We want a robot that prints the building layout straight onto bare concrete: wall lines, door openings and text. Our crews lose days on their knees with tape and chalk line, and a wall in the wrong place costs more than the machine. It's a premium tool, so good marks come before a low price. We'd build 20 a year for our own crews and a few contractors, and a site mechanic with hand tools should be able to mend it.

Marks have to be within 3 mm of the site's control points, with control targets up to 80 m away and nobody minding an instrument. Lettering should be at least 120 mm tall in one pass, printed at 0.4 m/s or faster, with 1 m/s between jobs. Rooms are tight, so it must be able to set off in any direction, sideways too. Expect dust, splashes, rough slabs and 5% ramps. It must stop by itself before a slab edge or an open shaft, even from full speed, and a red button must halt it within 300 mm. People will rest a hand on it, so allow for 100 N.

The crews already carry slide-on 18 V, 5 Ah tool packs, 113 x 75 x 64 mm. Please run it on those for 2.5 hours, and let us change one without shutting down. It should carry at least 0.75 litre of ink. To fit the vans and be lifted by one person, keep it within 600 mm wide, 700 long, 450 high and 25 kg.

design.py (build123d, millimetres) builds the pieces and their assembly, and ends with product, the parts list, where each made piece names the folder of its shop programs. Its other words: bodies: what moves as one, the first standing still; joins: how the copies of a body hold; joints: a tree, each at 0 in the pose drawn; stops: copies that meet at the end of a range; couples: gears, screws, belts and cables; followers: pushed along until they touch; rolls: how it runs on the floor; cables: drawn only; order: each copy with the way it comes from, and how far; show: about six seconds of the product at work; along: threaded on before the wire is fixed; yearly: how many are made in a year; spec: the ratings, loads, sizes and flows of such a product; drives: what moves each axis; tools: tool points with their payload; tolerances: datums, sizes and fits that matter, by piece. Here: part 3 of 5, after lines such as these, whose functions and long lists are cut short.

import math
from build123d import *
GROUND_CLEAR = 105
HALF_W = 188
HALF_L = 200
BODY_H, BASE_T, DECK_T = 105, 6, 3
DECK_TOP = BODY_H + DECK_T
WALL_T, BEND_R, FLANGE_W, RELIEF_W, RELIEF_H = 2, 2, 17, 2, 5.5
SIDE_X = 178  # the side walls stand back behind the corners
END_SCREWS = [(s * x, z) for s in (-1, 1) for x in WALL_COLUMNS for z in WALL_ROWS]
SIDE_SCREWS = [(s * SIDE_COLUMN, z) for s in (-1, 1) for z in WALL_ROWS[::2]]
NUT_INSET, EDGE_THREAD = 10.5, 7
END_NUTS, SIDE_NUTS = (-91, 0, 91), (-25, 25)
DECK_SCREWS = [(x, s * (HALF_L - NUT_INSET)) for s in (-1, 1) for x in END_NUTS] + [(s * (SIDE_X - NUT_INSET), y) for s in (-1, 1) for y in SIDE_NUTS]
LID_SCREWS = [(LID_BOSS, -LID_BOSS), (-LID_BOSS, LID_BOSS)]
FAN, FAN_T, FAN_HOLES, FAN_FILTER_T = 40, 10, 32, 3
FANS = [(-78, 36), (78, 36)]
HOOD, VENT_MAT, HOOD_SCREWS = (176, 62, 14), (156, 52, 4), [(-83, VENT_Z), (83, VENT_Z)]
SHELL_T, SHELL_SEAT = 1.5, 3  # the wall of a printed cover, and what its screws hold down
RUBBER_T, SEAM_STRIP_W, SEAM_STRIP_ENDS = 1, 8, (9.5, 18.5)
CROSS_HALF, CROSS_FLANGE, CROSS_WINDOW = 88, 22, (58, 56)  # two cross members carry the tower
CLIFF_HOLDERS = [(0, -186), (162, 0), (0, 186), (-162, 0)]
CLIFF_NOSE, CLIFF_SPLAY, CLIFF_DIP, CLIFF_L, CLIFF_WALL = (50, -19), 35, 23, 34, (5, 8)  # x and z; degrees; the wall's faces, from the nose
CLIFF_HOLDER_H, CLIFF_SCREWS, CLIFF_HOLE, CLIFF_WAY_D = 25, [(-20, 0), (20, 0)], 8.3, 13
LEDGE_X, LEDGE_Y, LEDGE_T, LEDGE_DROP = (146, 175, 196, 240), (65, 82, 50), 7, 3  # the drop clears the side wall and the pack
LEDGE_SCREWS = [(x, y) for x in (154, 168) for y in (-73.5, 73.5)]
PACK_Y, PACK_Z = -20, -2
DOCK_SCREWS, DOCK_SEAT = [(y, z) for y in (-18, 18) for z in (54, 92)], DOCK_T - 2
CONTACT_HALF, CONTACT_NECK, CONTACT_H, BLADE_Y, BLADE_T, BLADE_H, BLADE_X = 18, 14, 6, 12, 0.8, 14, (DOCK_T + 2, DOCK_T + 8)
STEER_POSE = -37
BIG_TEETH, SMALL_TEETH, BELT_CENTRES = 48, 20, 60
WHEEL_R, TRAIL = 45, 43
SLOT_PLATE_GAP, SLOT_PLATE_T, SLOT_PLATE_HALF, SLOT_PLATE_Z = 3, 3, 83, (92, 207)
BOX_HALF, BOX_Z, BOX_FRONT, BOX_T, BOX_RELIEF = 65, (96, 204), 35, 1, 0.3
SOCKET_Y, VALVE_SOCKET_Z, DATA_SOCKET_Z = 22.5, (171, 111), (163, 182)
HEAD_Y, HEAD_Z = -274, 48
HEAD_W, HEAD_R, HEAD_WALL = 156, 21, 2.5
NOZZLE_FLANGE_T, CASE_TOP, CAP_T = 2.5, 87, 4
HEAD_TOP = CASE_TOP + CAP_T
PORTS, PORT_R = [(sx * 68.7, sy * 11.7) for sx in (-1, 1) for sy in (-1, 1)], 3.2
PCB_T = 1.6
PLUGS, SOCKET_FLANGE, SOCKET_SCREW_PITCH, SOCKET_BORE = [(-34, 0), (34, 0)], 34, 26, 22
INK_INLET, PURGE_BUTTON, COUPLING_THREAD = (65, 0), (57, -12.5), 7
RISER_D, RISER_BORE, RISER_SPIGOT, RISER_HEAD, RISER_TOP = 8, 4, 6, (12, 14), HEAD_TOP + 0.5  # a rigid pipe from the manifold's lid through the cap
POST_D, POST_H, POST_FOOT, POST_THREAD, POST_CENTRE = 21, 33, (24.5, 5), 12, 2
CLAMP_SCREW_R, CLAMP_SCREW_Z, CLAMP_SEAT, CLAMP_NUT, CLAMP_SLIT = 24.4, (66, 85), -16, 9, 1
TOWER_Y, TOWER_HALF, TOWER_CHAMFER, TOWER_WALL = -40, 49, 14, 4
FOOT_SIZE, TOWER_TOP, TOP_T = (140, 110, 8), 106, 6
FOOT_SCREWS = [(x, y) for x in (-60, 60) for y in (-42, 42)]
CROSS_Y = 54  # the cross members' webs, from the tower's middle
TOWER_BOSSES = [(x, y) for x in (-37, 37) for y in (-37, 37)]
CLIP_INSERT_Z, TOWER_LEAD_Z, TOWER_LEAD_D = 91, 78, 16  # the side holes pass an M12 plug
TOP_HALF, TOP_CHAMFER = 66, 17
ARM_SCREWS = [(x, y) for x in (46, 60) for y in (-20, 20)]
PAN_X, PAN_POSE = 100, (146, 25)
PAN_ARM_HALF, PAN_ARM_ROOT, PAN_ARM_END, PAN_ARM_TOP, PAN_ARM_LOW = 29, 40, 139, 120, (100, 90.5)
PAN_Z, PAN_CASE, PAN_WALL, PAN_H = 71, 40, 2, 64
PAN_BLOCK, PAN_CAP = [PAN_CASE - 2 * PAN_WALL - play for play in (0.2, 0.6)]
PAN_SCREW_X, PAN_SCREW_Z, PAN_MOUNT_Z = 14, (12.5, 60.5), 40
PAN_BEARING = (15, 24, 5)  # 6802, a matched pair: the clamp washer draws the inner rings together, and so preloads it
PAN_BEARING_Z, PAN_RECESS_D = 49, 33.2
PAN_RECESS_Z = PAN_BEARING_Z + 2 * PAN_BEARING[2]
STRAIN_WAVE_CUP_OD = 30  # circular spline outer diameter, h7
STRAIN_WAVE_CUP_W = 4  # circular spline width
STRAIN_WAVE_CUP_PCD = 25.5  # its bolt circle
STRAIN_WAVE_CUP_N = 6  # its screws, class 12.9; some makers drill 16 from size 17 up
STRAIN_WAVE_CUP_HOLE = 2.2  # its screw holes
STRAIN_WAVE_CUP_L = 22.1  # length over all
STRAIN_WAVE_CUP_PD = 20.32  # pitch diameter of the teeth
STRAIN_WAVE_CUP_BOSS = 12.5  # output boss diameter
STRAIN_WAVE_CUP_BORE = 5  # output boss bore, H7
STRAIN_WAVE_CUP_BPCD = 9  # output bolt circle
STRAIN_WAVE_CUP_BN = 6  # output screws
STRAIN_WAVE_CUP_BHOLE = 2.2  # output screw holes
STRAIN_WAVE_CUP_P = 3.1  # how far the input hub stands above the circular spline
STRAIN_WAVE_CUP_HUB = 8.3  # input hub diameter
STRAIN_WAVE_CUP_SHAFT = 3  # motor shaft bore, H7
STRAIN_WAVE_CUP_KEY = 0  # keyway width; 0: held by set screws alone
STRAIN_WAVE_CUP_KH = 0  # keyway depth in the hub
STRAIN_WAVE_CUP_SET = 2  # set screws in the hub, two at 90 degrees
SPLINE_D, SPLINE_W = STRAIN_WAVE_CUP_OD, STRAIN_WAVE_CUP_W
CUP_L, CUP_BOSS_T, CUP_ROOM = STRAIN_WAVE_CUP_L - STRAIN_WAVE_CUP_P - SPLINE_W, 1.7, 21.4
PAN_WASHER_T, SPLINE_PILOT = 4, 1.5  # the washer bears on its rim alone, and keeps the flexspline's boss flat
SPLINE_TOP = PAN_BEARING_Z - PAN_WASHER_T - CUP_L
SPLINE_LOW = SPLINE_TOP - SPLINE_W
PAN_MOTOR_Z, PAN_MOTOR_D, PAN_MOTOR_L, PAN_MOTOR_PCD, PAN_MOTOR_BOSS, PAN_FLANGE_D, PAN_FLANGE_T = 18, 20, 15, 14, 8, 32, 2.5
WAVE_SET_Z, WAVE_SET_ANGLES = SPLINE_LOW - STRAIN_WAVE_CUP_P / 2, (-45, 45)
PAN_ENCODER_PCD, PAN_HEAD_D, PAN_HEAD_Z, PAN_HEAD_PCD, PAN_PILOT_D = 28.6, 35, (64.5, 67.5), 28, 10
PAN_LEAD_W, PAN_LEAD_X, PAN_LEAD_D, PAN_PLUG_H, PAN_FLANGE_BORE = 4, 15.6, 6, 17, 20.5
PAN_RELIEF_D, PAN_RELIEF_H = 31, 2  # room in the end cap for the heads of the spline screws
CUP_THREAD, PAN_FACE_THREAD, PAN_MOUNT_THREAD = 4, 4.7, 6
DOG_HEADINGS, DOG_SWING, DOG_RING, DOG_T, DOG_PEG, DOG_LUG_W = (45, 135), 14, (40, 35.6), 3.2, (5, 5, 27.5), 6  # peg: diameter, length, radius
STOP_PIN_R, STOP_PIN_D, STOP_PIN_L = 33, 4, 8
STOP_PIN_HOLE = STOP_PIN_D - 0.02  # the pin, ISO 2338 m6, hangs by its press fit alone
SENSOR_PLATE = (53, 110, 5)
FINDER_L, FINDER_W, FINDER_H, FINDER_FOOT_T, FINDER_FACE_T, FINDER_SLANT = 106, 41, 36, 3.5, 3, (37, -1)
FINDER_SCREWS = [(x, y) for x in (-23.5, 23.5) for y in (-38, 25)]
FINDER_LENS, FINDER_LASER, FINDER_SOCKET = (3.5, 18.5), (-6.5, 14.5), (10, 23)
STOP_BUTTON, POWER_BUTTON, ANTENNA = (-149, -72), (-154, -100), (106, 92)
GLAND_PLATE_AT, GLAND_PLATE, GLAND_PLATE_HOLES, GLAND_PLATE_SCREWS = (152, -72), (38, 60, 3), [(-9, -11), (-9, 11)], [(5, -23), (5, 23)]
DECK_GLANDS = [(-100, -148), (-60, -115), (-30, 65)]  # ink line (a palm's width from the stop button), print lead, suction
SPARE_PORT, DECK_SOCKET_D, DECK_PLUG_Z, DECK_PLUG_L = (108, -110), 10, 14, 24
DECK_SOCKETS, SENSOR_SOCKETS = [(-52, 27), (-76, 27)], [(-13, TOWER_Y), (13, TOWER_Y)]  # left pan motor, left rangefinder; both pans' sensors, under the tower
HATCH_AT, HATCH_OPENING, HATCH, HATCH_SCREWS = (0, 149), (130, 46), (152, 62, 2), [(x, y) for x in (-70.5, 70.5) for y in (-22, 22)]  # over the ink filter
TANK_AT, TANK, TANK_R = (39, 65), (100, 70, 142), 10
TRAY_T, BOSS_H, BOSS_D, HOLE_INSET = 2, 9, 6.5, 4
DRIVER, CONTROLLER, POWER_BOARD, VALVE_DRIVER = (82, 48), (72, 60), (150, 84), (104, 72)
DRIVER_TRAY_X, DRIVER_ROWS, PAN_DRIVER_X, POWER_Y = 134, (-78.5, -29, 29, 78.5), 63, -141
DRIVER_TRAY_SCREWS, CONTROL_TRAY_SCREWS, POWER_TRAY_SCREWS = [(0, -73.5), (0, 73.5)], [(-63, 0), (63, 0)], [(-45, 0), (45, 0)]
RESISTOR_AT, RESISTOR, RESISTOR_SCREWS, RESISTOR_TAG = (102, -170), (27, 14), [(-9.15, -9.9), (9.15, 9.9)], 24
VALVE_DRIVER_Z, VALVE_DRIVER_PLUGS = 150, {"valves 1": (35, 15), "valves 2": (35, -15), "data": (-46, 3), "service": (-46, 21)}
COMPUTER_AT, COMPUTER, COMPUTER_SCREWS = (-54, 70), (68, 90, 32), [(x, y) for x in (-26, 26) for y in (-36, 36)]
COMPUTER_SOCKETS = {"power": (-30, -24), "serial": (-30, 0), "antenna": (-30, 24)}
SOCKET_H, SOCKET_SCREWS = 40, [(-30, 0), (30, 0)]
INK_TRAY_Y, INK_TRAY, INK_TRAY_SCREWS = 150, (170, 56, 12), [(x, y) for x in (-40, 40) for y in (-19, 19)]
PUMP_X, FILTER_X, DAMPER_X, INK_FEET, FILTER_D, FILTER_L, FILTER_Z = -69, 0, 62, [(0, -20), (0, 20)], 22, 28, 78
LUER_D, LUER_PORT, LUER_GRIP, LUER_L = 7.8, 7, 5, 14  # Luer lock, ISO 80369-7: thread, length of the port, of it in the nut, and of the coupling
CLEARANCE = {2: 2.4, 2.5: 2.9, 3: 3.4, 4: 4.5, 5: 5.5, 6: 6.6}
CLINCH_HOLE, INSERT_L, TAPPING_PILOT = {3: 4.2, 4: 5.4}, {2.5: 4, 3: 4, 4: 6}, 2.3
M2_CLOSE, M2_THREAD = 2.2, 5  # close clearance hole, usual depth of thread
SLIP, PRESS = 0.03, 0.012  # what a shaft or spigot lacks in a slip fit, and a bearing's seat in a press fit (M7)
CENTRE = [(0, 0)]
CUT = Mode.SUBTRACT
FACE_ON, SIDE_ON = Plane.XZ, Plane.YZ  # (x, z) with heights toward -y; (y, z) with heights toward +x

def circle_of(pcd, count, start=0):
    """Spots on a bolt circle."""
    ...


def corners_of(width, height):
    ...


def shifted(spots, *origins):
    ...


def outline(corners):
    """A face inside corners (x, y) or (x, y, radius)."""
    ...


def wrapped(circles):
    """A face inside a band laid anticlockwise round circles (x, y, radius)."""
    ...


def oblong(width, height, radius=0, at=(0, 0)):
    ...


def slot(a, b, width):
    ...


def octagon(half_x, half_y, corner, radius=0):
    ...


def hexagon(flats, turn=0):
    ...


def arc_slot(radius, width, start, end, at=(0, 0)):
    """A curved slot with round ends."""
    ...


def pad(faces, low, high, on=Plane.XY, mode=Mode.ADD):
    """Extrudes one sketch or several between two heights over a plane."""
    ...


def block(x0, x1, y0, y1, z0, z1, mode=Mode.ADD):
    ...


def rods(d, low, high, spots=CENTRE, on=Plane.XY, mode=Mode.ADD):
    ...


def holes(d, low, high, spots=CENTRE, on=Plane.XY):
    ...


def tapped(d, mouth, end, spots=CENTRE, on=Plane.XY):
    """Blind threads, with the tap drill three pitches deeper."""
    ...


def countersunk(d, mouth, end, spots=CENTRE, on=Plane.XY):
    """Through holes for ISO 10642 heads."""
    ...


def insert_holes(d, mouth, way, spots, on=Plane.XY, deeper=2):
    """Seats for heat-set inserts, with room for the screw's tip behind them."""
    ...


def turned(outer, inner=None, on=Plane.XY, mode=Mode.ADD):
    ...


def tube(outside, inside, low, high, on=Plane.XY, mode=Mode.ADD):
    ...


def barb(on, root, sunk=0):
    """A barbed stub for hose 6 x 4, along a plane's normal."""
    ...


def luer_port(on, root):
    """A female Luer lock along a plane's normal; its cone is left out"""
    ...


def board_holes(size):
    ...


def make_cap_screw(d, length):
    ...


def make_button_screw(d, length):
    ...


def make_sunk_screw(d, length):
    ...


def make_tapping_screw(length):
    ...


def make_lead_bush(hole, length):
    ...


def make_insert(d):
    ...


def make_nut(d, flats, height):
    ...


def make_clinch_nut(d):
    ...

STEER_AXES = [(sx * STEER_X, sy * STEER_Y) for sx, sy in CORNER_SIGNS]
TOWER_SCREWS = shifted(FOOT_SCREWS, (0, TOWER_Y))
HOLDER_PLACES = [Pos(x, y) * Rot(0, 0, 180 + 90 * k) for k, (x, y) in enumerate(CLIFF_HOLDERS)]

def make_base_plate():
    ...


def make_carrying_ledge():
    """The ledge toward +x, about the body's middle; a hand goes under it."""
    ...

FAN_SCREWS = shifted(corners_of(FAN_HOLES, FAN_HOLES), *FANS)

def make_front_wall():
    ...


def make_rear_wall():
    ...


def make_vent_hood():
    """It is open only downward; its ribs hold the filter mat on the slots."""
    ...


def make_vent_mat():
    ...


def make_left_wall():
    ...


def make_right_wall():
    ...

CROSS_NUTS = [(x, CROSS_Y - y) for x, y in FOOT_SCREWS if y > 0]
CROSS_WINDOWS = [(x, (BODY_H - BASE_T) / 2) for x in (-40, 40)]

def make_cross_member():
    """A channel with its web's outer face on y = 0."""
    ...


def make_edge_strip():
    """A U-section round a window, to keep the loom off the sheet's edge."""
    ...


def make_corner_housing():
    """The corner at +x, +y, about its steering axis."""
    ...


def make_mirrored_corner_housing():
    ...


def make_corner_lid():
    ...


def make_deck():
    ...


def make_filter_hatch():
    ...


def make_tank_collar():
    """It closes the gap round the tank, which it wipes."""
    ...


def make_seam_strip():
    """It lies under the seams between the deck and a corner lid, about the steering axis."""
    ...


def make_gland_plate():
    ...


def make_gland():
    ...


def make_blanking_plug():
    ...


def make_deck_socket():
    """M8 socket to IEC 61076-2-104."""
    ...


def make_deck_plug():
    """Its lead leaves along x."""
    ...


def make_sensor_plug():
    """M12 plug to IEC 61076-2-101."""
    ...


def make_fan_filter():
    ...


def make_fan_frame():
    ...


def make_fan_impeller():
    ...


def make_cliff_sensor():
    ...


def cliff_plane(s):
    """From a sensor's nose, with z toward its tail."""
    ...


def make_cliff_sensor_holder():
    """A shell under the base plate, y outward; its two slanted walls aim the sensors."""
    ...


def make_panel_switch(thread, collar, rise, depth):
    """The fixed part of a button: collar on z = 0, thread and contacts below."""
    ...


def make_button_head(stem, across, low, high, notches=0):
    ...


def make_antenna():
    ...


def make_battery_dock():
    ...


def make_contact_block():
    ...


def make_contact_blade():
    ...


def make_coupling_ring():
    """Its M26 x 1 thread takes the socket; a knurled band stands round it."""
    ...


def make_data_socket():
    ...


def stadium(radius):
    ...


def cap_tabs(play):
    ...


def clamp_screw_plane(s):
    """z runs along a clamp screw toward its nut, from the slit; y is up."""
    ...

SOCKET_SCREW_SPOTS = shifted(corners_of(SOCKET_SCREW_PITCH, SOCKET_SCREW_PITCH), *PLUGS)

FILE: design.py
def make_head_cap():
    with BuildPart() as cap:
        pad(stadium(HEAD_R), 0, CAP_T)
        pad(cap_tabs(0), 0, CAP_T)
        holes(SOCKET_BORE + 0.3, 0, CAP_T, PLUGS)
        holes(2.5, 0, CAP_T, SOCKET_SCREW_SPOTS)
        holes(CLEARANCE[3], 0, CAP_T, PORTS)
        holes(CLEARANCE[6], 0, CAP_T)
        holes(RISER_HEAD[0] + 0.5, 0, CAP_T, [INK_INLET])
        holes(6.2, 0, CAP_T, [PURGE_BUTTON])
    return cap.part


POST_OUT = [(POST_FOOT[0], 0, 0.3), (POST_FOOT[0], POST_FOOT[1], 0.3), (POST_D, POST_FOOT[1]), (POST_D, POST_H, 0.6)]


def make_head_post():
    with BuildPart() as post:
        turned(POST_OUT)
        tapped(6, 0, POST_THREAD)
        holes(POST_CENTRE, POST_H - POST_CENTRE, POST_H)
    return post.part


def make_head_socket():
    with BuildPart() as socket:
        pad(oblong(SOCKET_FLANGE, SOCKET_FLANGE, 2.5), 0, 3)
        turned([(SOCKET_BORE, -10), (SOCKET_BORE, 3), (28, 3), (28, 8), (26, 8), (26, 18, 0.5)])
        holes(20, 11, 18)
        countersunk(2.5, 3, 0, corners_of(SOCKET_SCREW_PITCH, SOCKET_SCREW_PITCH))
    return socket.part


def make_head_plug():
    with BuildPart() as plug:
        turned([(19.8, 11), (19.8, 18), (26, 18), (26, 24), (32, 24, 0.5), (32, 28), (31, 28), (31, 71, 2), (23, 71), (23, 74), (20, 74), (20, 94)])
        rods(1.6, 28, 42, circle_of(30.9, 10, 18))  # grip ribs
        for low, high in ((74, 80), (80.8, 87.2), (88, 94)):  # gland nut and cable clamp
            pad(hexagon(25.5, 15), low, high)
        holes(5, 15, 17, [(0, 47)], SIDE_ON.rotated((0, 0, -50)))  # locking screw
        rods(3, 14.5, 15.8, [(0, 47)], SIDE_ON.rotated((0, 0, -50)))
        rods(3, -14.5, 14.5, [(-8, 84), (8, 84)], SIDE_ON.rotated((0, 0, -45)))  # clamp screws
        holes(10, 80, 94)
    return plug.part


def make_ink_coupling():
    with BuildPart() as coupling:
        turned([(8, -COUPLING_THREAD, 0.6), (8, 0), (11, 0), (11, 5), (10, 5), (10, 14), (11.5, 14, 0.5), (11.5, 27, 0.5), (8, 27), (8, 32), (6, 32), (6, 39)])
        pad(hexagon(11), 5, 12)
        holes(0.8, 16, 25, circle_of(11.8, 24))  # knurled sleeve
        pad(hexagon(8.5), 28, 31.5)  # the hose's nut
        holes(2.5, -COUPLING_THREAD, 39)
    return coupling.part


def make_purge_button():
    with BuildPart() as button:
        turned([(6, -12), (6, 0), (10.5, 0), (10.5, 1), (9.5, 1), (9.5, 3, 0.4), (7, 3), (7, 10)])
        fillet(button.edges().sort_by(Axis.Z)[-1], 3)  # the boot's dome
    return button.part


# ================================================================ tower
def make_tower_foot():
    with BuildPart() as plate:
        pad(oblong(*FOOT_SIZE[:2], 3), 0, FOOT_SIZE[2])
        holes(60, 0, FOOT_SIZE[2])
        holes(CLEARANCE[4], 0, FOOT_SIZE[2], FOOT_SCREWS)
        countersunk(4, 0, FOOT_SIZE[2], TOWER_BOSSES)
    return plate.part


def clip_insert_planes():
    """Three inserts for cable clips: in the front face and in the cut corners beside it."""
    reach, out = TOWER_HALF - TOWER_CHAMFER / 2, math.sqrt(0.5)
    return [Plane(origin=(x, y, CLIP_INSERT_Z), z_dir=way) for x, y, way in ((-reach, -reach, (-out, -out, 0)), (0, -TOWER_HALF, (0, -1, 0)), (reach, -reach, (out, -out, 0)))]


def make_tower():
    low, inner = FOOT_SIZE[2], TOWER_HALF - TOWER_WALL
    with BuildPart() as tower:
        pad(octagon(TOWER_HALF, TOWER_HALF, TOWER_CHAMFER, 1) - octagon(inner, inner, 24, 3), low, TOWER_TOP)
        insert_holes(4, low, 1, TOWER_BOSSES, deeper=3)
        insert_holes(4, TOWER_TOP, -1, TOWER_BOSSES, deeper=5)
        rods(10, -8, -1, on=clip_insert_planes()[1])
        for plane in clip_insert_planes():
            holes(5, -INSERT_L[4], 0, on=plane)
        holes(TOWER_LEAD_D, -TOWER_HALF, TOWER_HALF, [(0, TOWER_LEAD_Z)], SIDE_ON)
    return tower.part


def make_tower_grommet():
    """Slit, so that it goes round the lead after the plug has passed."""
    with BuildPart() as grommet:
        turned([(TOWER_LEAD_D + 0.3, -TOWER_WALL, 0.6), (TOWER_LEAD_D + 0.3, 0), (TOWER_LEAD_D + 3, 0), (TOWER_LEAD_D + 3, 1, 0.4)], [(4.2, -TOWER_WALL), (4.2, 1)])
        block(0, TOWER_LEAD_D, -0.1, 0.1, -TOWER_WALL, 1, CUT)
    return grommet.part


def make_tower_top():
    with BuildPart() as plate:
        pad(octagon(TOP_HALF, TOWER_HALF, TOP_CHAMFER, 1.5), 0, TOP_T)
        countersunk(4, TOP_T, 0, TOWER_BOSSES)
        holes(4, 0, TOP_T, ARM_SCREWS + [(-x, y) for x, y in ARM_SCREWS])
    return plate.part


ARM_SCREW_SEAT = PAN_ARM_TOP - 1.5


def make_turret_arm():
    """The arm toward +x, about the tower's middle; its root is slotted for the top plate."""
    jaw, half = TOWER_HALF + 1, PAN_CASE / 2
    with BuildPart() as arm:
        pad(outline([(PAN_ARM_ROOT, TOWER_TOP + TOP_T), (TOP_HALF + 0.3, TOWER_TOP + TOP_T), (TOP_HALF + 0.3, TOWER_TOP - 0.3), (jaw, TOWER_TOP - 0.3), (jaw, PAN_ARM_LOW[0]),
                     (PAN_ARM_END, PAN_ARM_LOW[1]), (PAN_ARM_END, PAN_ARM_TOP), (PAN_ARM_ROOT, PAN_ARM_TOP)]), -PAN_ARM_HALF, PAN_ARM_HALF, FACE_ON)
        chamfer(arm.edges().filter_by(Axis.Z).group_by(Axis.X)[-1], 2.5)
        block(PAN_X - half - 0.15, PAN_X + half + 0.15, -half - 0.15, half + 0.15, 0, PAN_ARM_TOP, CUT)
        holes(CLEARANCE[4], TOWER_TOP + TOP_T, PAN_ARM_TOP, ARM_SCREWS)
        holes(8.2, ARM_SCREW_SEAT, PAN_ARM_TOP, ARM_SCREWS)
        spots = [(y, PAN_Z + PAN_MOUNT_Z) for y in (-PAN_SCREW_X, PAN_SCREW_X)]
        holes(CLEARANCE[2.5], PAN_X, PAN_ARM_END, spots, SIDE_ON)
        holes(5.5, PAN_X + half + 9, PAN_ARM_END, spots, SIDE_ON)
    return arm.part


# ================================================================ pan drive (+x points away from the tower)
PAN_FACE_SCREWS = [(x, z) for z in PAN_SCREW_Z for x in (-PAN_SCREW_X, PAN_SCREW_X)]
PAN_MOUNT_SCREWS = [(y, PAN_MOUNT_Z) for y in (-PAN_SCREW_X, PAN_SCREW_X)]
SPLINE_SCREWS, CUP_SCREWS, PAN_MOTOR_SCREWS = circle_of(STRAIN_WAVE_CUP_PCD, STRAIN_WAVE_CUP_N, 30), circle_of(STRAIN_WAVE_CUP_BPCD, STRAIN_WAVE_CUP_BN), circle_of(PAN_MOTOR_PCD, 3, 60)
PAN_ENCODER_SCREWS, SENSOR_SCREWS = circle_of(PAN_ENCODER_PCD, 3), circle_of(PAN_HEAD_PCD, 4, 45)
PAN_SHAFT_LOW, PAN_SPIGOT_D = PAN_BEARING_Z + 0.1, STRAIN_WAVE_CUP_BORE - 0.01  # the spigot centres the flexspline by its 5 H7 bore
STOP_PINS = [circle_of(2 * STOP_PIN_R, 1, heading + 180 - pose)[0] for heading, pose in zip(DOG_HEADINGS, PAN_POSE)]  # the left turret's, the right one's
PAN_SHAFT_OUT = [(PAN_SPIGOT_D, PAN_BEARING_Z - PAN_WASHER_T - CUP_BOSS_T + 0.1, 0.3), (PAN_SPIGOT_D, PAN_SHAFT_LOW), (PAN_BEARING[0], PAN_SHAFT_LOW, 0.4), (PAN_BEARING[0], PAN_RECESS_Z),
                 (17.5, PAN_RECESS_Z), (17.5, PAN_HEAD_Z[0] - 1), (24, PAN_HEAD_Z[0] - 1), (24, PAN_HEAD_Z[0]),
                 (PAN_HEAD_D, PAN_HEAD_Z[0], 0.3), (PAN_HEAD_D, PAN_HEAD_Z[1], 0.3), (PAN_PILOT_D - SLIP, PAN_HEAD_Z[1]), (PAN_PILOT_D - SLIP, PAN_HEAD_Z[1] + 3, 0.5)]

PAN_FLANGE_OUT = [(PAN_FLANGE_D, PAN_MOTOR_Z, 0.3), (PAN_FLANGE_D, SPLINE_LOW + SPLINE_PILOT)]
PAN_FLANGE_IN = [(PAN_MOTOR_BOSS, PAN_MOTOR_Z, 0.3), (PAN_MOTOR_BOSS, PAN_MOTOR_Z + PAN_FLANGE_T), (PAN_FLANGE_BORE, PAN_MOTOR_Z + PAN_FLANGE_T), (PAN_FLANGE_BORE, SPLINE_LOW), (SPLINE_D, SPLINE_LOW), (SPLINE_D, SPLINE_LOW + SPLINE_PILOT, 0.3)]
PAN_LEAD_Z, PAN_SEAT = TOWER_LEAD_Z - PAN_Z, PAN_BEARING[1] - PRESS
WAVE_SET_PLANES, WAVE_KEY_HOLE = [SIDE_ON.rotated((0, 0, angle)) for angle in WAVE_SET_ANGLES], [(0, WAVE_SET_Z - 0.5)]


def make_pan_case():
    half, inner = PAN_CASE / 2, PAN_CASE / 2 - PAN_WALL
    with BuildPart() as case:
        pad(oblong(PAN_CASE, PAN_CASE) - oblong(2 * inner, 2 * inner), 0, PAN_H)
        for s in (-1, 1):
            countersunk(2.5, s * half, s * inner, PAN_FACE_SCREWS, FACE_ON)
        holes(CLEARANCE[2.5], inner, half, PAN_MOUNT_SCREWS, SIDE_ON)
        holes(PAN_LEAD_D, -half, -inner, [(0, PAN_LEAD_Z)], SIDE_ON)
    return case.part


def make_pan_block():
    half, low = PAN_BLOCK / 2, SPLINE_TOP - SPLINE_PILOT
    with BuildPart() as body:
        pad(oblong(PAN_BLOCK, PAN_BLOCK, 1), low, PAN_H)
        turned([(SPLINE_D, low), (SPLINE_D, SPLINE_TOP), (CUP_ROOM, SPLINE_TOP), (CUP_ROOM, PAN_BEARING_Z), (PAN_SEAT, PAN_BEARING_Z), (PAN_SEAT, PAN_RECESS_Z - 0.3),
                (PAN_SEAT + 0.6, PAN_RECESS_Z), (PAN_RECESS_D, PAN_RECESS_Z), (PAN_RECESS_D, PAN_H)], mode=CUT)
        block(-half, -PAN_LEAD_X, -PAN_LEAD_W / 2, PAN_LEAD_W / 2, low, PAN_H, CUT)  # way for the encoder's lead
        tapped(2, SPLINE_TOP, SPLINE_TOP + M2_THREAD, SPLINE_SCREWS)
        tapped(2, PAN_RECESS_Z, PAN_RECESS_Z - M2_THREAD, PAN_ENCODER_SCREWS)
        for s in (-1, 1):
            tapped(2.5, s * half, s * (half - PAN_FACE_THREAD), PAN_FACE_SCREWS[2:], FACE_ON)
        tapped(2.5, half, half - PAN_MOUNT_THREAD, PAN_MOUNT_SCREWS, SIDE_ON)
    return body.part


def make_pan_shaft():
    with BuildPart() as shaft:
        turned(PAN_SHAFT_OUT)
        tapped(2, PAN_SHAFT_LOW, PAN_SHAFT_LOW + CUP_THREAD, CUP_SCREWS)
        holes(3, *PAN_HEAD_Z, SENSOR_SCREWS)
    return shaft.part


def make_pan_washer():
    with BuildPart() as washer:
        tube(17.5, STRAIN_WAVE_CUP_BORE + 0.2, 0, PAN_WASHER_T)
        holes(M2_CLOSE, 0, PAN_WASHER_T, CUP_SCREWS)
    return washer.part


def make_pan_flange():
    with BuildPart() as flange:
        turned(PAN_FLANGE_OUT, PAN_FLANGE_IN)
        holes(M2_CLOSE, PAN_MOTOR_Z, SPLINE_LOW, SPLINE_SCREWS + PAN_MOTOR_SCREWS)
        for plane in WAVE_SET_PLANES:  # for the key of the wave generator's set screws
            holes(3, 0, PAN_FLANGE_D, WAVE_KEY_HOLE, plane)
    return flange.part


def make_pan_plug():
    half = PAN_CAP / 2
    with BuildPart() as plug:
        pad(oblong(PAN_CAP, PAN_CAP, 1), 0, PAN_PLUG_H)
        holes(PAN_MOTOR_D + 4, 2, PAN_PLUG_H)
        holes(PAN_RELIEF_D, PAN_PLUG_H - PAN_RELIEF_H, PAN_PLUG_H)
        block(-half, 0, -4, 4, 2, PAN_PLUG_H, CUT)
        pad(slot((0, 0), (-half, 0), 5), 0, 2, mode=CUT)  # the motor's lead is laid in from the side, plug and all
        for s in (-1, 1):
            insert_holes(2.5, s * half, -s, PAN_FACE_SCREWS[:2], FACE_ON, 1)
    return plug.part


def make_strain_wave_cup_circular_spline():
    with BuildPart() as ring:
        Cylinder(STRAIN_WAVE_CUP_OD / 2, STRAIN_WAVE_CUP_W, align=(Align.CENTER, Align.CENTER, Align.MIN))
        chamfer(ring.edges().filter_by(GeomType.CIRCLE), 0.01 * STRAIN_WAVE_CUP_OD)
        Hole(0.501 * STRAIN_WAVE_CUP_PD)  # the fine teeth (0.2 to 1 mm high) are drawn as smooth faces
        with PolarLocations(STRAIN_WAVE_CUP_PCD / 2, STRAIN_WAVE_CUP_N):
            Hole(STRAIN_WAVE_CUP_HOLE / 2)
    return ring.part


def make_strain_wave_cup_flexspline():
    r, t = 0.4965 * STRAIN_WAVE_CUP_PD, 0.012 * STRAIN_WAVE_CUP_PD  # outside radius and wall of the cup
    low, b = STRAIN_WAVE_CUP_P + STRAIN_WAVE_CUP_W - STRAIN_WAVE_CUP_L, STRAIN_WAVE_CUP_BOSS / 2
    with BuildPart() as cup:
        with BuildSketch(Plane.XZ):
            with BuildLine():
                Polyline((0, low), (b, low), (b, low + t / 2), (r - 4 * t, low + t / 2), (r - t / 2, low + 4 * t), (r - t / 2, -t), (r, 0), (r, STRAIN_WAVE_CUP_W),
                         (r - 1.5 * t, STRAIN_WAVE_CUP_W), (r - 1.5 * t, -t), (r - 1.5 * t, low + 4.5 * t), (r - 4.5 * t, low + 1.5 * t), (b, low + 1.5 * t), (b, low + 7 * t), (0, low + 7 * t), close=True)
            make_face()
        revolve(axis=Axis.Z)
        Hole(STRAIN_WAVE_CUP_BORE / 2)
        with PolarLocations(STRAIN_WAVE_CUP_BPCD / 2, STRAIN_WAVE_CUP_BN):
            Hole(STRAIN_WAVE_CUP_BHOLE / 2)
    return cup.part


def make_strain_wave_cup_wave_generator():
    ball, mid = 0.07 * STRAIN_WAVE_CUP_PD, 0.41 * STRAIN_WAVE_CUP_PD  # balls of the thin bearing and their circle; its ellipse (a few tenths) isn't drawn
    up = (Align.CENTER, Align.CENTER, Align.MAX)
    with BuildPart() as plug:
        with Locations((0, 0, STRAIN_WAVE_CUP_W - 0.3)):
            Cylinder(0.475 * STRAIN_WAVE_CUP_PD, STRAIN_WAVE_CUP_W - 0.3, align=up)
        with BuildSketch(Plane.XY.offset(STRAIN_WAVE_CUP_W)):  # gap between the races, where the balls show
            Circle(mid + 0.4 * ball)
            Circle(mid - 0.4 * ball, mode=Mode.SUBTRACT)
        extrude(amount=-STRAIN_WAVE_CUP_W / 2, mode=Mode.SUBTRACT)
        with Locations((0, 0, STRAIN_WAVE_CUP_W / 2)):
            with PolarLocations(mid, 23):
                Sphere(ball / 2)
        with Locations((0, 0, STRAIN_WAVE_CUP_W + STRAIN_WAVE_CUP_P)):
            Cylinder(STRAIN_WAVE_CUP_HUB / 2, STRAIN_WAVE_CUP_W + STRAIN_WAVE_CUP_P, align=up)
            Hole(STRAIN_WAVE_CUP_SHAFT / 2)
            if STRAIN_WAVE_CUP_KEY:
                with Locations((0, STRAIN_WAVE_CUP_SHAFT / 4 + STRAIN_WAVE_CUP_KH / 2, 0)):
                    Box(STRAIN_WAVE_CUP_KEY, STRAIN_WAVE_CUP_SHAFT / 2 + STRAIN_WAVE_CUP_KH, 3 * (STRAIN_WAVE_CUP_W + STRAIN_WAVE_CUP_P), mode=Mode.SUBTRACT)
        with Locations(Location((0, -STRAIN_WAVE_CUP_HUB / 4, STRAIN_WAVE_CUP_W + STRAIN_WAVE_CUP_P / 2), (90, 0, 0)), Location((STRAIN_WAVE_CUP_HUB / 4, 0, STRAIN_WAVE_CUP_W + STRAIN_WAVE_CUP_P / 2), (0, 90, 0))):
            Cylinder(STRAIN_WAVE_CUP_SET / 2, STRAIN_WAVE_CUP_HUB / 2, mode=Mode.SUBTRACT)
    return plug.part


def make_pan_motor():
    with BuildPart() as motor:
        turned([(PAN_MOTOR_D, PAN_MOTOR_Z - PAN_MOTOR_L, 0.8), (PAN_MOTOR_D, PAN_MOTOR_Z, 0.3), (PAN_MOTOR_BOSS - SLIP, PAN_MOTOR_Z), (PAN_MOTOR_BOSS - SLIP, PAN_MOTOR_Z + 1.5)])
        holes(3.1, PAN_MOTOR_Z - 10, PAN_MOTOR_Z + 1.5)
        holes(2, PAN_MOTOR_Z - 4, PAN_MOTOR_Z, PAN_MOTOR_SCREWS)
    return motor.part


def make_pan_motor_shaft():
    with BuildPart() as shaft:
        rods(3, PAN_MOTOR_Z - 10, SPLINE_TOP)
        block(1.2, 2, -2, 2, SPLINE_LOW - STRAIN_WAVE_CUP_P, SPLINE_TOP, CUT)
    return shaft.part


def make_pan_encoder_stator():
    with BuildPart() as stator:
        tube(PAN_RECESS_D - 0.2, 20.5, PAN_RECESS_Z, PAN_RECESS_Z + 2)
        holes(M2_CLOSE, PAN_RECESS_Z, PAN_RECESS_Z + 2, PAN_ENCODER_SCREWS)
    return stator.part


def make_pan_stop_dog():
    """It turns on the shaft's head, with its lug along +x; its pegs straddle a corner of the case."""
    across, length, radius = DOG_PEG
    half = 45 - math.degrees(math.acos((PAN_CASE + across) / 2 / radius)) + DOG_SWING
    pegs = [circle_of(2 * radius, 1, s * half)[0] for s in (-1, 1)]
    with BuildPart() as dog:
        pad(wrapped([(0, 0, DOG_RING[0] / 2), *[(x, y, across / 2 + 0.3) for x, y in pegs]]), PAN_H, PAN_H + DOG_T)
        pad(outline([(radius - 1, -9), (STOP_PIN_R - 3, -DOG_LUG_W / 2), (STOP_PIN_R + 2, -DOG_LUG_W / 2, 1), (STOP_PIN_R + 2, DOG_LUG_W / 2, 1), (STOP_PIN_R - 3, DOG_LUG_W / 2), (radius - 1, 9)]), PAN_H, PAN_H + DOG_T)
        rods(across, PAN_H - length, PAN_H, pegs)
        holes(DOG_RING[1], PAN_H, PAN_H + DOG_T)
    return dog.part


def make_sensor_plate():
    with BuildPart() as plate:
        pad(oblong(*SENSOR_PLATE[:2], 2), 0, SENSOR_PLATE[2])
        holes(PAN_PILOT_D, 0, SENSOR_PLATE[2])
        countersunk(3, SENSOR_PLATE[2], 0, SENSOR_SCREWS)
        holes(3, 0, SENSOR_PLATE[2], FINDER_SCREWS)
        holes(STOP_PIN_HOLE, 0, SENSOR_PLATE[2], STOP_PINS)
    return plate.part


# ================================================================ rangefinder (it looks along -y)
FINDER_NOSE = FINDER_FACE_T - FINDER_L / 2


def finder_wedge(y):
    return outline([(y, 0), (FINDER_SLANT[0], 0), (FINDER_SLANT[0], FINDER_FOOT_T), (FINDER_SLANT[1], FINDER_H), (y, FINDER_H)])


def make_finder_housing():
    with BuildPart() as housing:
        pad(oblong(FINDER_W, FINDER_H, 2, (0, FINDER_H / 2)), -FINDER_SLANT[0], -FINDER_NOSE, FACE_ON)
        pad(finder_wedge(FINDER_NOSE), -FINDER_W, FINDER_W, SIDE_ON, Mode.INTERSECT)
        pad(oblong(SENSOR_PLATE[0], FINDER_SLANT[0] - FINDER_NOSE, 1.5, (0, (FINDER_SLANT[0] + FINDER_NOSE) / 2)), 0, FINDER_FOOT_T)
        holes(CLEARANCE[3], 0, FINDER_FOOT_T, FINDER_SCREWS)
    return housing.part


def make_finder_back():
    end, lid = FINDER_L / 2, FINDER_H - 3
    with BuildPart() as cover:
        pad(oblong(FINDER_W, FINDER_H, 2, (0, FINDER_H / 2)), -end, -FINDER_SLANT[1], FACE_ON)
        pad(finder_wedge(FINDER_NOSE), -FINDER_W, FINDER_W, SIDE_ON, CUT)
        for start, stop in ((12, 20), (end - 7, end)):  # the lid stands between a notch and a step
            block(-FINDER_W, FINDER_W, start, stop, lid, FINDER_H, CUT)
        for s in (-1, 1):  # its seam
            block(s * (FINDER_W / 2 - 0.6), s * FINDER_W, 20, end, lid - 0.6, lid, CUT)
        turned([(15, 0), (15, 4), (11, 4), (11, 11, 1)], on=Plane(origin=(FINDER_SOCKET[0], end, FINDER_SOCKET[1]), z_dir=(0, 1, 0)))
        pad(Pos(-FINDER_SOCKET[0], FINDER_SOCKET[1]) * hexagon(13), -end - 6, -end, FACE_ON)
    return cover.part


def make_finder_boot():
    with BuildPart() as boot:
        turned([(9.5, 11), (9.5, 16, 1)], on=Plane(origin=(FINDER_SOCKET[0], FINDER_L / 2, FINDER_SOCKET[1]), z_dir=(0, 1, 0)))
    return boot.part


def make_finder_face():
    front = FINDER_L / 2
    screws = shifted(corners_of(FINDER_W - 8, FINDER_H - 8), (0, FINDER_H / 2))
    with BuildPart() as face:
        pad(oblong(FINDER_W, FINDER_H, 2, (0, FINDER_H / 2)), -FINDER_NOSE, front, FACE_ON)
        pad(oblong(FINDER_W - 2, FINDER_H - 2, 1.5, (0, FINDER_H / 2)), front - 0.5, front, FACE_ON, CUT)  # a rim stands round it
        holes(14, -FINDER_NOSE, front, [FINDER_LENS], FACE_ON)
        holes(5, -FINDER_NOSE, front, [FINDER_LASER], FACE_ON)
        holes(2, front - 2, front, shifted(circle_of(26, 3, 90), (1, FINDER_LENS[1])), FACE_ON)
        holes(5.5, front - 1.5, front, screws, FACE_ON)
        rods(4.5, front - 1.5, front, screws, FACE_ON)
        pad([Pos(*at) * hexagon(2) for at in screws], front - 1, front, FACE_ON, CUT)
    return face.part


def make_finder_lens(d, at):
    with BuildPart() as lens:
        rods(d, -FINDER_NOSE, FINDER_L / 2 - 1, [at], FACE_ON)
    return lens.part


# ================================================================ boards and their trays
def make_board(size):
    with BuildPart() as board:
        pad(oblong(*size, 2), 0, PCB_T)
        holes(3.2, 0, PCB_T, board_holes(size))
    return board.part


def make_axis_driver():
    return make_board(DRIVER)


def make_controller_board():
    return make_board(CONTROLLER)


def make_power_board():
    return make_board(POWER_BOARD)


def make_valve_driver():
    return make_board(VALVE_DRIVER)


def tray(size, mounts, screwed, pegged=()):
    """A plate with bosses: boards are screwed to some, and located by pegs on the others."""
    top = TRAY_T + BOSS_H
    pad(oblong(*size, 3), 0, TRAY_T)
    rods(BOSS_D, TRAY_T, top, [*screwed, *pegged])
    if pegged:
        rods(2.9, top, top + 2.5, pegged)
    holes(TAPPING_PILOT, 0, top, screwed)
    holes(CLEARANCE[3], 0, TRAY_T, mounts)


PAN_DRIVER_HOLES = board_holes(DRIVER[::-1])
PAN_DRIVER_SPOTS = [(-PAN_DRIVER_X, 0), (PAN_DRIVER_X, 0)]


def make_driver_tray():
    rows = [(0, y) for y in DRIVER_ROWS]
    with BuildPart() as plate:
        tray((DRIVER[0], 2 * DRIVER_ROWS[-1] + DRIVER[1]), DRIVER_TRAY_SCREWS, shifted(board_holes(DRIVER)[::2], *rows), shifted(board_holes(DRIVER)[1::2], *rows))
        holes(CLIFF_WAY_D + 1, 0, TRAY_T, [(s * (CLIFF_HOLDERS[1][0] - DRIVER_TRAY_X), 0) for s in (-1, 1)])
    return plate.part


def make_control_tray():
    """It lies between the cross members' flanges; the pan drivers' bosses stand on ledges over them."""
    half, top = CROSS_Y - CROSS_FLANGE - 0.5, TRAY_T + BOSS_H
    with BuildPart() as plate:
        pad([slot((x, y), (x, math.copysign(half - BOSS_D, y)), BOSS_D + 1) for x, y in shifted(PAN_DRIVER_HOLES, *PAN_DRIVER_SPOTS)], 0, top - 3.5)
        tray((2 * PAN_DRIVER_X + DRIVER[1], 2 * half), CONTROL_TRAY_SCREWS, board_holes(CONTROLLER) + shifted(PAN_DRIVER_HOLES[1::2], *PAN_DRIVER_SPOTS), shifted(PAN_DRIVER_HOLES[::2], *PAN_DRIVER_SPOTS))
        for s in (-1, 1):
            block(-HALF_W, HALF_W, s * half, s * CROSS_Y, 0, WALL_T + 0.5, CUT)
    return plate.part


def make_power_tray():
    with BuildPart() as plate:
        tray(POWER_BOARD, POWER_TRAY_SCREWS, board_holes(POWER_BOARD))
        rods(5, TRAY_T, TRAY_T + BOSS_H, [(x, s * (POWER_BOARD[1] / 2 - 2.5)) for s in (-1, 1) for x in (-15, 5)])  # props under the plugs
    return plate.part


def make_brake_resistor():
    long, across = RESISTOR
    with BuildPart() as resistor:
        pad(oblong(across, across, 2, (0, across / 2)), -long / 2, long / 2, SIDE_ON)
        pad([slot((x, 0), (x, y), 8) for x, y in RESISTOR_SCREWS], 0, TRAY_T)
        rods(2.5, -RESISTOR_TAG, RESISTOR_TAG, [(0, across / 2)], SIDE_ON)
        holes(CLEARANCE[3], 0, TRAY_T, RESISTOR_SCREWS)
    return resistor.part


def make_computer():
    wide, long, high = COMPUTER
    with BuildPart() as computer:
        pad(oblong(wide, long, 4), 0, high)
        pad([oblong(3, long, 0, (6 * k, 0)) for k in range(-4, 5)], high - 6, high, mode=CUT)  # fins
        pad([oblong(6, 12, 1, spot) for spot in COMPUTER_SOCKETS.values()], high, high + 6)
        holes(3, 0, 8, COMPUTER_SCREWS)
    return computer.part


TANK_SEAT, TANK_NECK, TANK_CAP_H, LEVEL_Z = 5, (-24, 0), 17, 21
INK_TOP, PUMP_PORT_X = 36, 7  # pump and damper are as high as each other, with their barbs on top, but for the damper's outlet at its side
DAMPER_OUTLET = Plane(origin=(0, 0, 26), x_dir=(0, 0, 1), z_dir=(-2, -1, 0)).offset(14)
SOCKET_FACE = TANK[1] / 2 + 2.8


def make_ink_tank():
    wide, deep, high = TANK
    with BuildPart() as tank:
        pad(oblong(wide, deep, TANK_R), 0, high)
        fillet(tank.edges().group_by(Axis.Z)[-1], TANK_R - 2)
        pad(oblong(wide - 3, deep - 3, TANK_R - 1.5), 1.5, high - 6, mode=CUT)
        rods(30, high, high + 13, [TANK_NECK])
        holes(26, high - 6, high + 13, [TANK_NECK])
    return tank.part


def make_tank_cap():
    with BuildPart() as cap:
        turned([(4, -TANK[2] + 4), (4, 13), (30, 13), (30, 3), (35, 3), (35, TANK_CAP_H, 1.5), (4, TANK_CAP_H)])
        holes(2.5, -TANK[2] + 4, TANK_CAP_H)
        luer_port(Plane.XY, TANK_CAP_H)
    return cap.part


def make_hose_coupling():
    """Its nut turns by hand without the hose, and its valve shuts as it comes off."""
    with BuildPart() as coupling:
        turned([(11, 0, 0.5), (11, 9, 0.5), (8, 9), (8, LUER_L)], [(LUER_D, 0), (LUER_D, LUER_GRIP), (2.5, LUER_GRIP), (2.5, LUER_L)])
        holes(1.6, 0, 9, circle_of(11.8, 8))
        barb(Plane.XY, LUER_L)
    return coupling.part


def make_tank_socket():
    wide, deep = TANK[0] + 0.6, TANK[1] + 0.6
    with BuildPart() as socket:
        pad(oblong(wide + 5, deep + 5, TANK_R + 2.8), 0, SOCKET_H)
        pad(oblong(wide, deep, TANK_R + 0.3), TANK_SEAT, SOCKET_H, mode=CUT)
        pad(oblong(wide - 12, deep - 12, TANK_R), TRAY_T, TANK_SEAT, mode=CUT)
        holes(CLEARANCE[3], 0, TRAY_T, SOCKET_SCREWS)
    return socket.part


def make_level_sensor():
    """It senses the ink through the walls of socket and tank."""
    with BuildPart() as sensor:
        pad(oblong(28, 14, 2, (0, LEVEL_Z)), SOCKET_FACE, SOCKET_FACE + 6, FACE_ON)
    return sensor.part


INK_FOOT_SCREWS = shifted(INK_FEET, (PUMP_X, 0), (DAMPER_X, 0))


def make_ink_tray():
    wide, deep, high = INK_TRAY
    with BuildPart() as pan:
        tray((wide, deep), INK_TRAY_SCREWS, INK_FOOT_SCREWS)
        pad(oblong(wide, deep, 3) - oblong(wide - 4, deep - 4, 1), TRAY_T, high)  # the rim catches drips
        pad([oblong(22, 26, 2, (PUMP_X, 0)), oblong(20, 26, 2, (DAMPER_X, 0))], TRAY_T, TRAY_T + BOSS_H)
        for x in (FILTER_X - 8, FILTER_X + 8):  # spring clips hold the filter close under the hatch
            pad(outline([(-9, TRAY_T), (9, TRAY_T), (4, FILTER_Z - FILTER_D / 2), (-4, FILTER_Z - FILTER_D / 2)]), x - 3, x + 3, SIDE_ON)
            pad(arc_slot(FILTER_D / 2 + 0.8, 1.6, 156, 384, (0, FILTER_Z)), x - 3, x + 3, SIDE_ON)
    return pan.part


def ink_foot():
    pad(slot(*INK_FEET, 10), 0, 2)
    holes(CLEARANCE[3], 0, 2, INK_FEET)


def make_ink_pump():
    with BuildPart() as pump:
        ink_foot()
        pad(oblong(26, 28, 3), 0, INK_TOP)
        rods(24, 13, 34, [(0, 17)], SIDE_ON)  # motor
        for s in (-1, 1):  # inlet, outlet
            barb(Plane.XY.shift_origin((s * PUMP_PORT_X, 0, 0)), INK_TOP)
    return pump.part


def make_ink_filter():
    half = FILTER_L / 2
    with BuildPart() as capsule:
        turned([(FILTER_D, -half, 1.5), (FILTER_D, half, 1.5)], [(2.5, -half), (2.5, half)], SIDE_ON)
        luer_port(SIDE_ON, half)
        luer_port(SIDE_ON.reverse(), half)
    return capsule.part


def make_ink_damper():
    with BuildPart() as damper:
        ink_foot()
        turned([(28, 0), (28, INK_TOP, 4)])  # air chamber
        rods(12, 10, 28, [(0, 20)], SIDE_ON)  # pressure sensor
        barb(Plane.XY, INK_TOP)
        barb(DAMPER_OUTLET, 0, 2)
    return damper.part


# ================================================================ where the copies stand
UP, DOWN, RIGHT, LEFT, BACK, FRONT = (0, 0, 1), (0, 0, -1), (1, 0, 0), (-1, 0, 0), (0, 1, 0), (0, -1, 0)
HERE = [Location()]


def on(spots, height, way=1, plane=Plane.XY):
    """Places at spots of a plane, at a height over it, with z along its normal (way 1) or against it."""
    return [plane.location * Pos(x, y, height) * Rot(90 - 90 * way, 0, 0) for x, y in spots]


def copies(piece, frames, places=HERE):
    return [frame * place * piece for frame in frames for place in places]


BODY, FLOOR, DECK = Pos(0, 0, GROUND_CLEAR), Pos(0, 0, GROUND_CLEAR + BASE_T), Pos(0, 0, GROUND_CLEAR + DECK_TOP)
END_WALLS = [BODY * Rot(0, 0, turn) * Pos(0, -HALF_L) for turn in (0, 180)]
SIDE_WALLS = [BODY * Rot(0, 0, turn) * Pos(0, -SIDE_X) for turn in (-90, 90)]
CROSS_MEMBERS = [FLOOR * Pos(0, TOWER_Y) * Rot(0, 0, turn) * Pos(0, -CROSS_Y) for turn in (0, 180)]
CORNERS = [BODY * Pos(x, y) * Rot(0, 0, 180 + 90 * k) for k, (x, y) in enumerate(STEER_AXES)]
STEERS = [corner * Rot(0, 0, -135) for corner in CORNERS]
SHAFTS = [BODY * Pos(x, y) * Rot(0, 0, STEER_POSE) for x, y in STEER_AXES]
LEGS = [shaft * Pos(0, 0, -GROUND_CLEAR) for shaft in SHAFTS]
WHEELS = [leg * Pos(0, TRAIL, WHEEL_R) * SIDE_ON.location for leg in LEGS]
GEARMOTORS = [steer * Pos(BELT_CENTRES, 0) for steer in STEERS]
DOCKS = [BODY * Pos(s * SIDE_X, PACK_Y, PACK_Z) * Rot(0, 0, 90 - 90 * s) for s in (-1, 1)]
BOX = Pos(0, -HALF_L) * FACE_ON.location
ELBOWS = [BOX * Plane(origin=(BOX_HALF, z, SOCKET_Y), x_dir=UP, z_dir=RIGHT).location for z in VALVE_SOCKET_Z]
DATA_PORTS = [BOX * Plane(origin=(-BOX_HALF, z, SOCKET_Y), x_dir=UP, z_dir=LEFT).location for z in DATA_SOCKET_Z]
HEAD = Pos(0, HEAD_Y, HEAD_Z)
HEAD_PORTS = [HEAD * Pos(x, y, HEAD_TOP) for x, y in PLUGS]
CLAMP_SCREWS = [clamp_screw_plane(s).location * Pos(0, z) for s in (-1, 1) for z in CLAMP_SCREW_Z]
TOWER = DECK * Pos(0, TOWER_Y)
ARMS = [TOWER * Rot(0, 0, turn) for turn in (180, 0)]
PANS = [arm * Pos(PAN_X, 0, PAN_Z) for arm in ARMS]
TURRETS = [TOWER * Pos(s * PAN_X, 0, PAN_Z) * Rot(0, 0, turn) for s, turn in zip((-1, 1), PAN_POSE)]
FINDERS = [turret * Pos(0, 0, PAN_HEAD_Z[1] + SENSOR_PLATE[2]) for turret in TURRETS]
DOGS = [TOWER * Pos(s * PAN_X, 0, PAN_Z) * Rot(0, 0, turn) for s, turn in zip((-1, 1), DOG_HEADINGS)]
GLANDS, SENSOR_PORTS = [[DECK * Pos(*at) for at in spots] for spots in (DECK_GLANDS, SENSOR_SOCKETS)]
MOTOR_PORTS, FINDER_PORTS = [[DECK * Pos(*left) * Rot(0, 0, turn), DECK * Pos(*right, GLAND_PLATE[2]) * Rot(0, 0, 160)]
                             for left, turn, right in zip(DECK_SOCKETS, (0, 90), shifted(GLAND_PLATE_HOLES[::-1], GLAND_PLATE_AT))]
HOLDERS = [BODY * place for place in HOLDER_PLACES]
LEDGES = [BODY * Rot(0, 0, turn) for turn in (180, 0)]
CLIFFS = [holder * cliff_plane(s).location for holder in HOLDERS for s in (-1, 1)]
STRIPS = [corner * Pos(0, 0, BODY_H) * (Rot(0, 0, 90) * Rot(180, 0, 0) if k % 2 else Pos(0, 0, -RUBBER_T)) for k, corner in enumerate(CORNERS)]
RISE = Pos(0, 0, TRAY_T + BOSS_H)
DRIVER_TRAYS = [FLOOR * Pos(s * DRIVER_TRAY_X, 0) for s in (-1, 1)]
CONTROL_TRAY, POWER_TRAY, INK_PAN = FLOOR * Pos(0, TOWER_Y), FLOOR * Pos(0, POWER_Y), FLOOR * Pos(0, INK_TRAY_Y)
DRIVERS = [tray_ * Pos(0, y) * RISE * Rot(0, 0, 90 + 90 * s) for s, tray_ in zip((-1, 1), DRIVER_TRAYS) for y in DRIVER_ROWS]
DRIVERS += [CONTROL_TRAY * Pos(*spot) * RISE * Rot(0, 0, 90) for spot in PAN_DRIVER_SPOTS]
VALVE_DRIVER_AT = BOX * Pos(0, VALVE_DRIVER_Z, SLOT_PLATE_GAP + 6)
TANK_PLACE = FLOOR * Pos(*TANK_AT, TANK_SEAT)
PUMP, FILTER, DAMPER = INK_PAN * RISE * Pos(PUMP_X, 0), INK_PAN * Pos(FILTER_X, 0, FILTER_Z), INK_PAN * RISE * Pos(DAMPER_X, 0)
TO_RIGHT, TO_LEFT = Rot(0, 90, 0) * Rot(0, 0, 180), Rot(0, -90, 0)
COUPLINGS = [port * Pos(0, 0, LUER_PORT - LUER_GRIP) for port in (TANK_PLACE * Pos(*TANK_NECK, TANK[2] + TANK_CAP_H), FILTER * Pos(-FILTER_L / 2, 0) * TO_LEFT, FILTER * Pos(FILTER_L / 2, 0) * TO_RIGHT)]
BARBS = {**{name: place * Pos(0, 0, LUER_L) for name, place in zip(("tank", "filter in", "filter out"), COUPLINGS)},
         **{name: PUMP * Pos(s * PUMP_PORT_X, 0, INK_TOP) * Rot(0, 0, 90) for name, s in (("pump in", -1), ("pump out", 1))},
         "damper in": DAMPER * Pos(0, 0, INK_TOP), "damper out": DAMPER * DAMPER_OUTLET.location}

if __name__ == "__main__":
    m2x6, m3x8, m4x12, sunk3x8, sunk25x6 = make_cap_screw(2, 6), make_button_screw(3, 8), make_button_screw(4, 12), make_sunk_screw(3, 8), make_sunk_screw(2.5, 6)
    m3x6, m3x12, tapper = make_button_screw(3, 6), make_button_screw(3, 12), make_tapping_screw(9.5)
    insert3, insert4, clinch3, clinch4, ring = make_insert(3), make_insert(4), make_clinch_nut(3), make_clinch_nut(4), make_coupling_ring()
    assembly = Compound(children=[
        BODY * make_base_plate(),  # Base plate-1
        END_WALLS[0] * make_front_wall(),  # Front wall-1
        END_WALLS[1] * make_rear_wall(),  # Rear wall-1
        END_WALLS[1] * make_vent_hood(),  # Vent hood-1
        END_WALLS[1] * make_vent_mat(),  # Vent filter mat-1
        *copies(m3x8, END_WALLS[1:], on(HOOD_SCREWS, SHELL_SEAT, 1, FACE_ON)),  # Vent hood screw
        *copies(clinch3, END_WALLS[1:], on(HOOD_SCREWS, -WALL_T, -1, FACE_ON)),  # Vent hood nut
        SIDE_WALLS[0] * make_left_wall(),  # Left wall-1
        SIDE_WALLS[1] * make_right_wall(),  # Right wall-1
        *copies(make_corner_housing(), CORNERS[::2]),  # Corner housing
        *copies(make_mirrored_corner_housing(), CORNERS[1::2], [Rot(0, 0, -90)]),  # Mirrored corner housing
        *copies(insert3, END_WALLS, on([p for p in END_SCREWS if p[1] > BASE_T], -WALL_T, 1, FACE_ON)),  # End wall insert
        *copies(insert3, SIDE_WALLS, on([p for p in SIDE_SCREWS if p[1] > BASE_T], -WALL_T, 1, FACE_ON)),  # Side wall insert
        *copies(insert3, CORNERS, on(LID_SCREWS, BODY_H)),  # Lid insert
        *copies(m3x8, END_WALLS, on(END_SCREWS, 0, 1, FACE_ON)),  # End wall screw
        *copies(m3x8, SIDE_WALLS, on(SIDE_SCREWS, 0, 1, FACE_ON)),  # Side wall screw

        *copies(make_corner_lid(), CORNERS, [Pos(0, 0, BODY_H)]),  # Corner lid
        *copies(sunk3x8, CORNERS, on(LID_SCREWS, DECK_TOP)),  # Lid screw
        *copies(clinch3, END_WALLS, on([(x, NUT_INSET) for x in END_NUTS], BODY_H - WALL_T, -1)),  # End wall nut
        *copies(clinch3, SIDE_WALLS, on([(x, NUT_INSET) for x in SIDE_NUTS], BODY_H - WALL_T, -1)),  # Side wall nut
        *copies(make_cross_member(), CROSS_MEMBERS),  # Cross member
        *copies(make_edge_strip(), CROSS_MEMBERS, [Pos(x, 0, z) for x, z in CROSS_WINDOWS]),  # Window edge strip
        *copies(clinch4, CROSS_MEMBERS, [*on(CROSS_NUTS, WALL_T), *on(CROSS_NUTS, BODY_H - BASE_T - WALL_T, -1)]),  # Cross member nut
        *copies(m4x12, [BODY], on(TOWER_SCREWS, 0, -1)),  # Cross member screw
        BODY * Pos(0, 0, BODY_H) * make_deck(),  # Deck-1
        *copies(m3x8, [DECK], on(DECK_SCREWS, 0)),  # Deck screw
        *copies(make_seam_strip(), STRIPS),  # Seam strip
        DECK * Pos(*TANK_AT) * make_tank_collar(),  # Tank collar-1
        DECK * Pos(*HATCH_AT) * make_filter_hatch(),  # Filter hatch-1
        *copies(m3x6, [DECK * Pos(*HATCH_AT)], on(HATCH_SCREWS, HATCH[2])),  # Filter hatch screw
        DECK * Pos(*GLAND_PLATE_AT) * make_gland_plate(),  # Gland plate-1
        *copies(m3x6, [DECK * Pos(*GLAND_PLATE_AT)], on(GLAND_PLATE_SCREWS, GLAND_PLATE[2])),  # Gland plate screw
        *copies(make_gland(), GLANDS),  # Cable gland
        DECK * Pos(*SPARE_PORT) * make_blanking_plug(),  # Blanking plug-1
        *copies(make_nut(12, 15, 2.8), [*GLANDS, DECK * Pos(*SPARE_PORT)], on(CENTRE, -DECK_T, -1)),  # Gland nut
        *copies(make_deck_socket(), MOTOR_PORTS),  # Pan motor socket
        *copies(make_deck_socket(), FINDER_PORTS),  # Rangefinder socket
        *copies(make_nut(DECK_SOCKET_D, 13, 2.5), MOTOR_PORTS + FINDER_PORTS, on(CENTRE, -DECK_T, -1)),  # Deck socket nut
        *copies(make_deck_plug(), MOTOR_PORTS),  # Pan motor plug
        *copies(make_deck_plug(), FINDER_PORTS),  # Rangefinder plug
        *copies(make_data_socket(), SENSOR_PORTS),  # Pan sensor socket
        *copies(make_nut(12, 15, 2.5), SENSOR_PORTS, on(CENTRE, -DECK_T, -1)),  # Pan sensor socket nut
        *copies(make_sensor_plug(), SENSOR_PORTS),  # Pan sensor plug
        DECK * Pos(*STOP_BUTTON) * make_panel_switch(16, 20, 5, 32),  # Emergency stop body-1
        DECK * Pos(*STOP_BUTTON) * make_button_head(8, 22, 7, 16, 8),  # Emergency stop head-1
        DECK * Pos(*STOP_BUTTON, -DECK_T - 2.5) * make_nut(16, 19, 2.5),  # Emergency stop nut-1
        DECK * Pos(*POWER_BUTTON) * make_panel_switch(12, 16, 2, 20),  # Power button body-1
        DECK * Pos(*POWER_BUTTON) * make_button_head(6, 12, 2.5, 4.5),  # Power button cap-1
        DECK * Pos(*POWER_BUTTON, -DECK_T - 2.5) * make_nut(12, 15, 2.5),  # Power button nut-1
        DECK * Pos(*ANTENNA) * make_antenna(),  # Antenna-1
        DECK * Pos(*ANTENNA, -DECK_T - 2) * make_nut(6.35, 8, 2),  # Antenna nut-1
        *copies(make_fan_frame(), END_WALLS[:1], on(FANS, -WALL_T - FAN_FILTER_T, -1, FACE_ON)),  # Fan frame
        *copies(make_fan_impeller(), END_WALLS[:1], on(FANS, -WALL_T - FAN_FILTER_T, -1, FACE_ON)),  # Fan impeller
        *copies(make_fan_filter(), END_WALLS[:1], on(FANS, -WALL_T, -1, FACE_ON)),  # Fan filter
        *copies(make_tapping_screw(13), END_WALLS[:1], on(FAN_SCREWS, 0, 1, FACE_ON)),  # Fan screw
        *copies(make_cliff_sensor_holder(), HOLDERS),  # Cliff sensor holder
        *copies(m3x8, HOLDERS, on(CLIFF_SCREWS, -SHELL_SEAT, -1)),  # Cliff holder screw
        *copies(make_lead_bush(CLIFF_WAY_D, BASE_T), HOLDERS, on(CENTRE, 0, -1)),  # Base lead bush
        *copies(make_cliff_sensor(), CLIFFS),  # Cliff sensor
        *copies(make_nut(8, 12, 3), CLIFFS, [Pos(0, 0, CLIFF_WALL[0] - 3), Pos(0, 0, CLIFF_WALL[1])]),  # Cliff sensor nut
        *copies(make_carrying_ledge(), LEDGES),  # Carrying ledge
        *copies(make_sunk_screw(4, 12), LEDGES, on(LEDGE_SCREWS, -LEDGE_T, -1)),  # Carrying ledge screw, thread lock
        *copies(make_battery_dock(), DOCKS),  # Battery dock
        *copies(make_sunk_screw(3, 10), DOCKS, on(DOCK_SCREWS, DOCK_SEAT, 1, SIDE_ON)),  # Dock screw
        *copies(clinch3, DOCKS, on(DOCK_SCREWS, -WALL_T, -1, SIDE_ON)),  # Dock nut
        *copies(make_contact_block(), DOCKS),  # Dock contact block
        *copies(make_contact_blade(), DOCKS, [Pos(0, -BLADE_Y), Pos(0, BLADE_Y)]),  # Dock contact blade
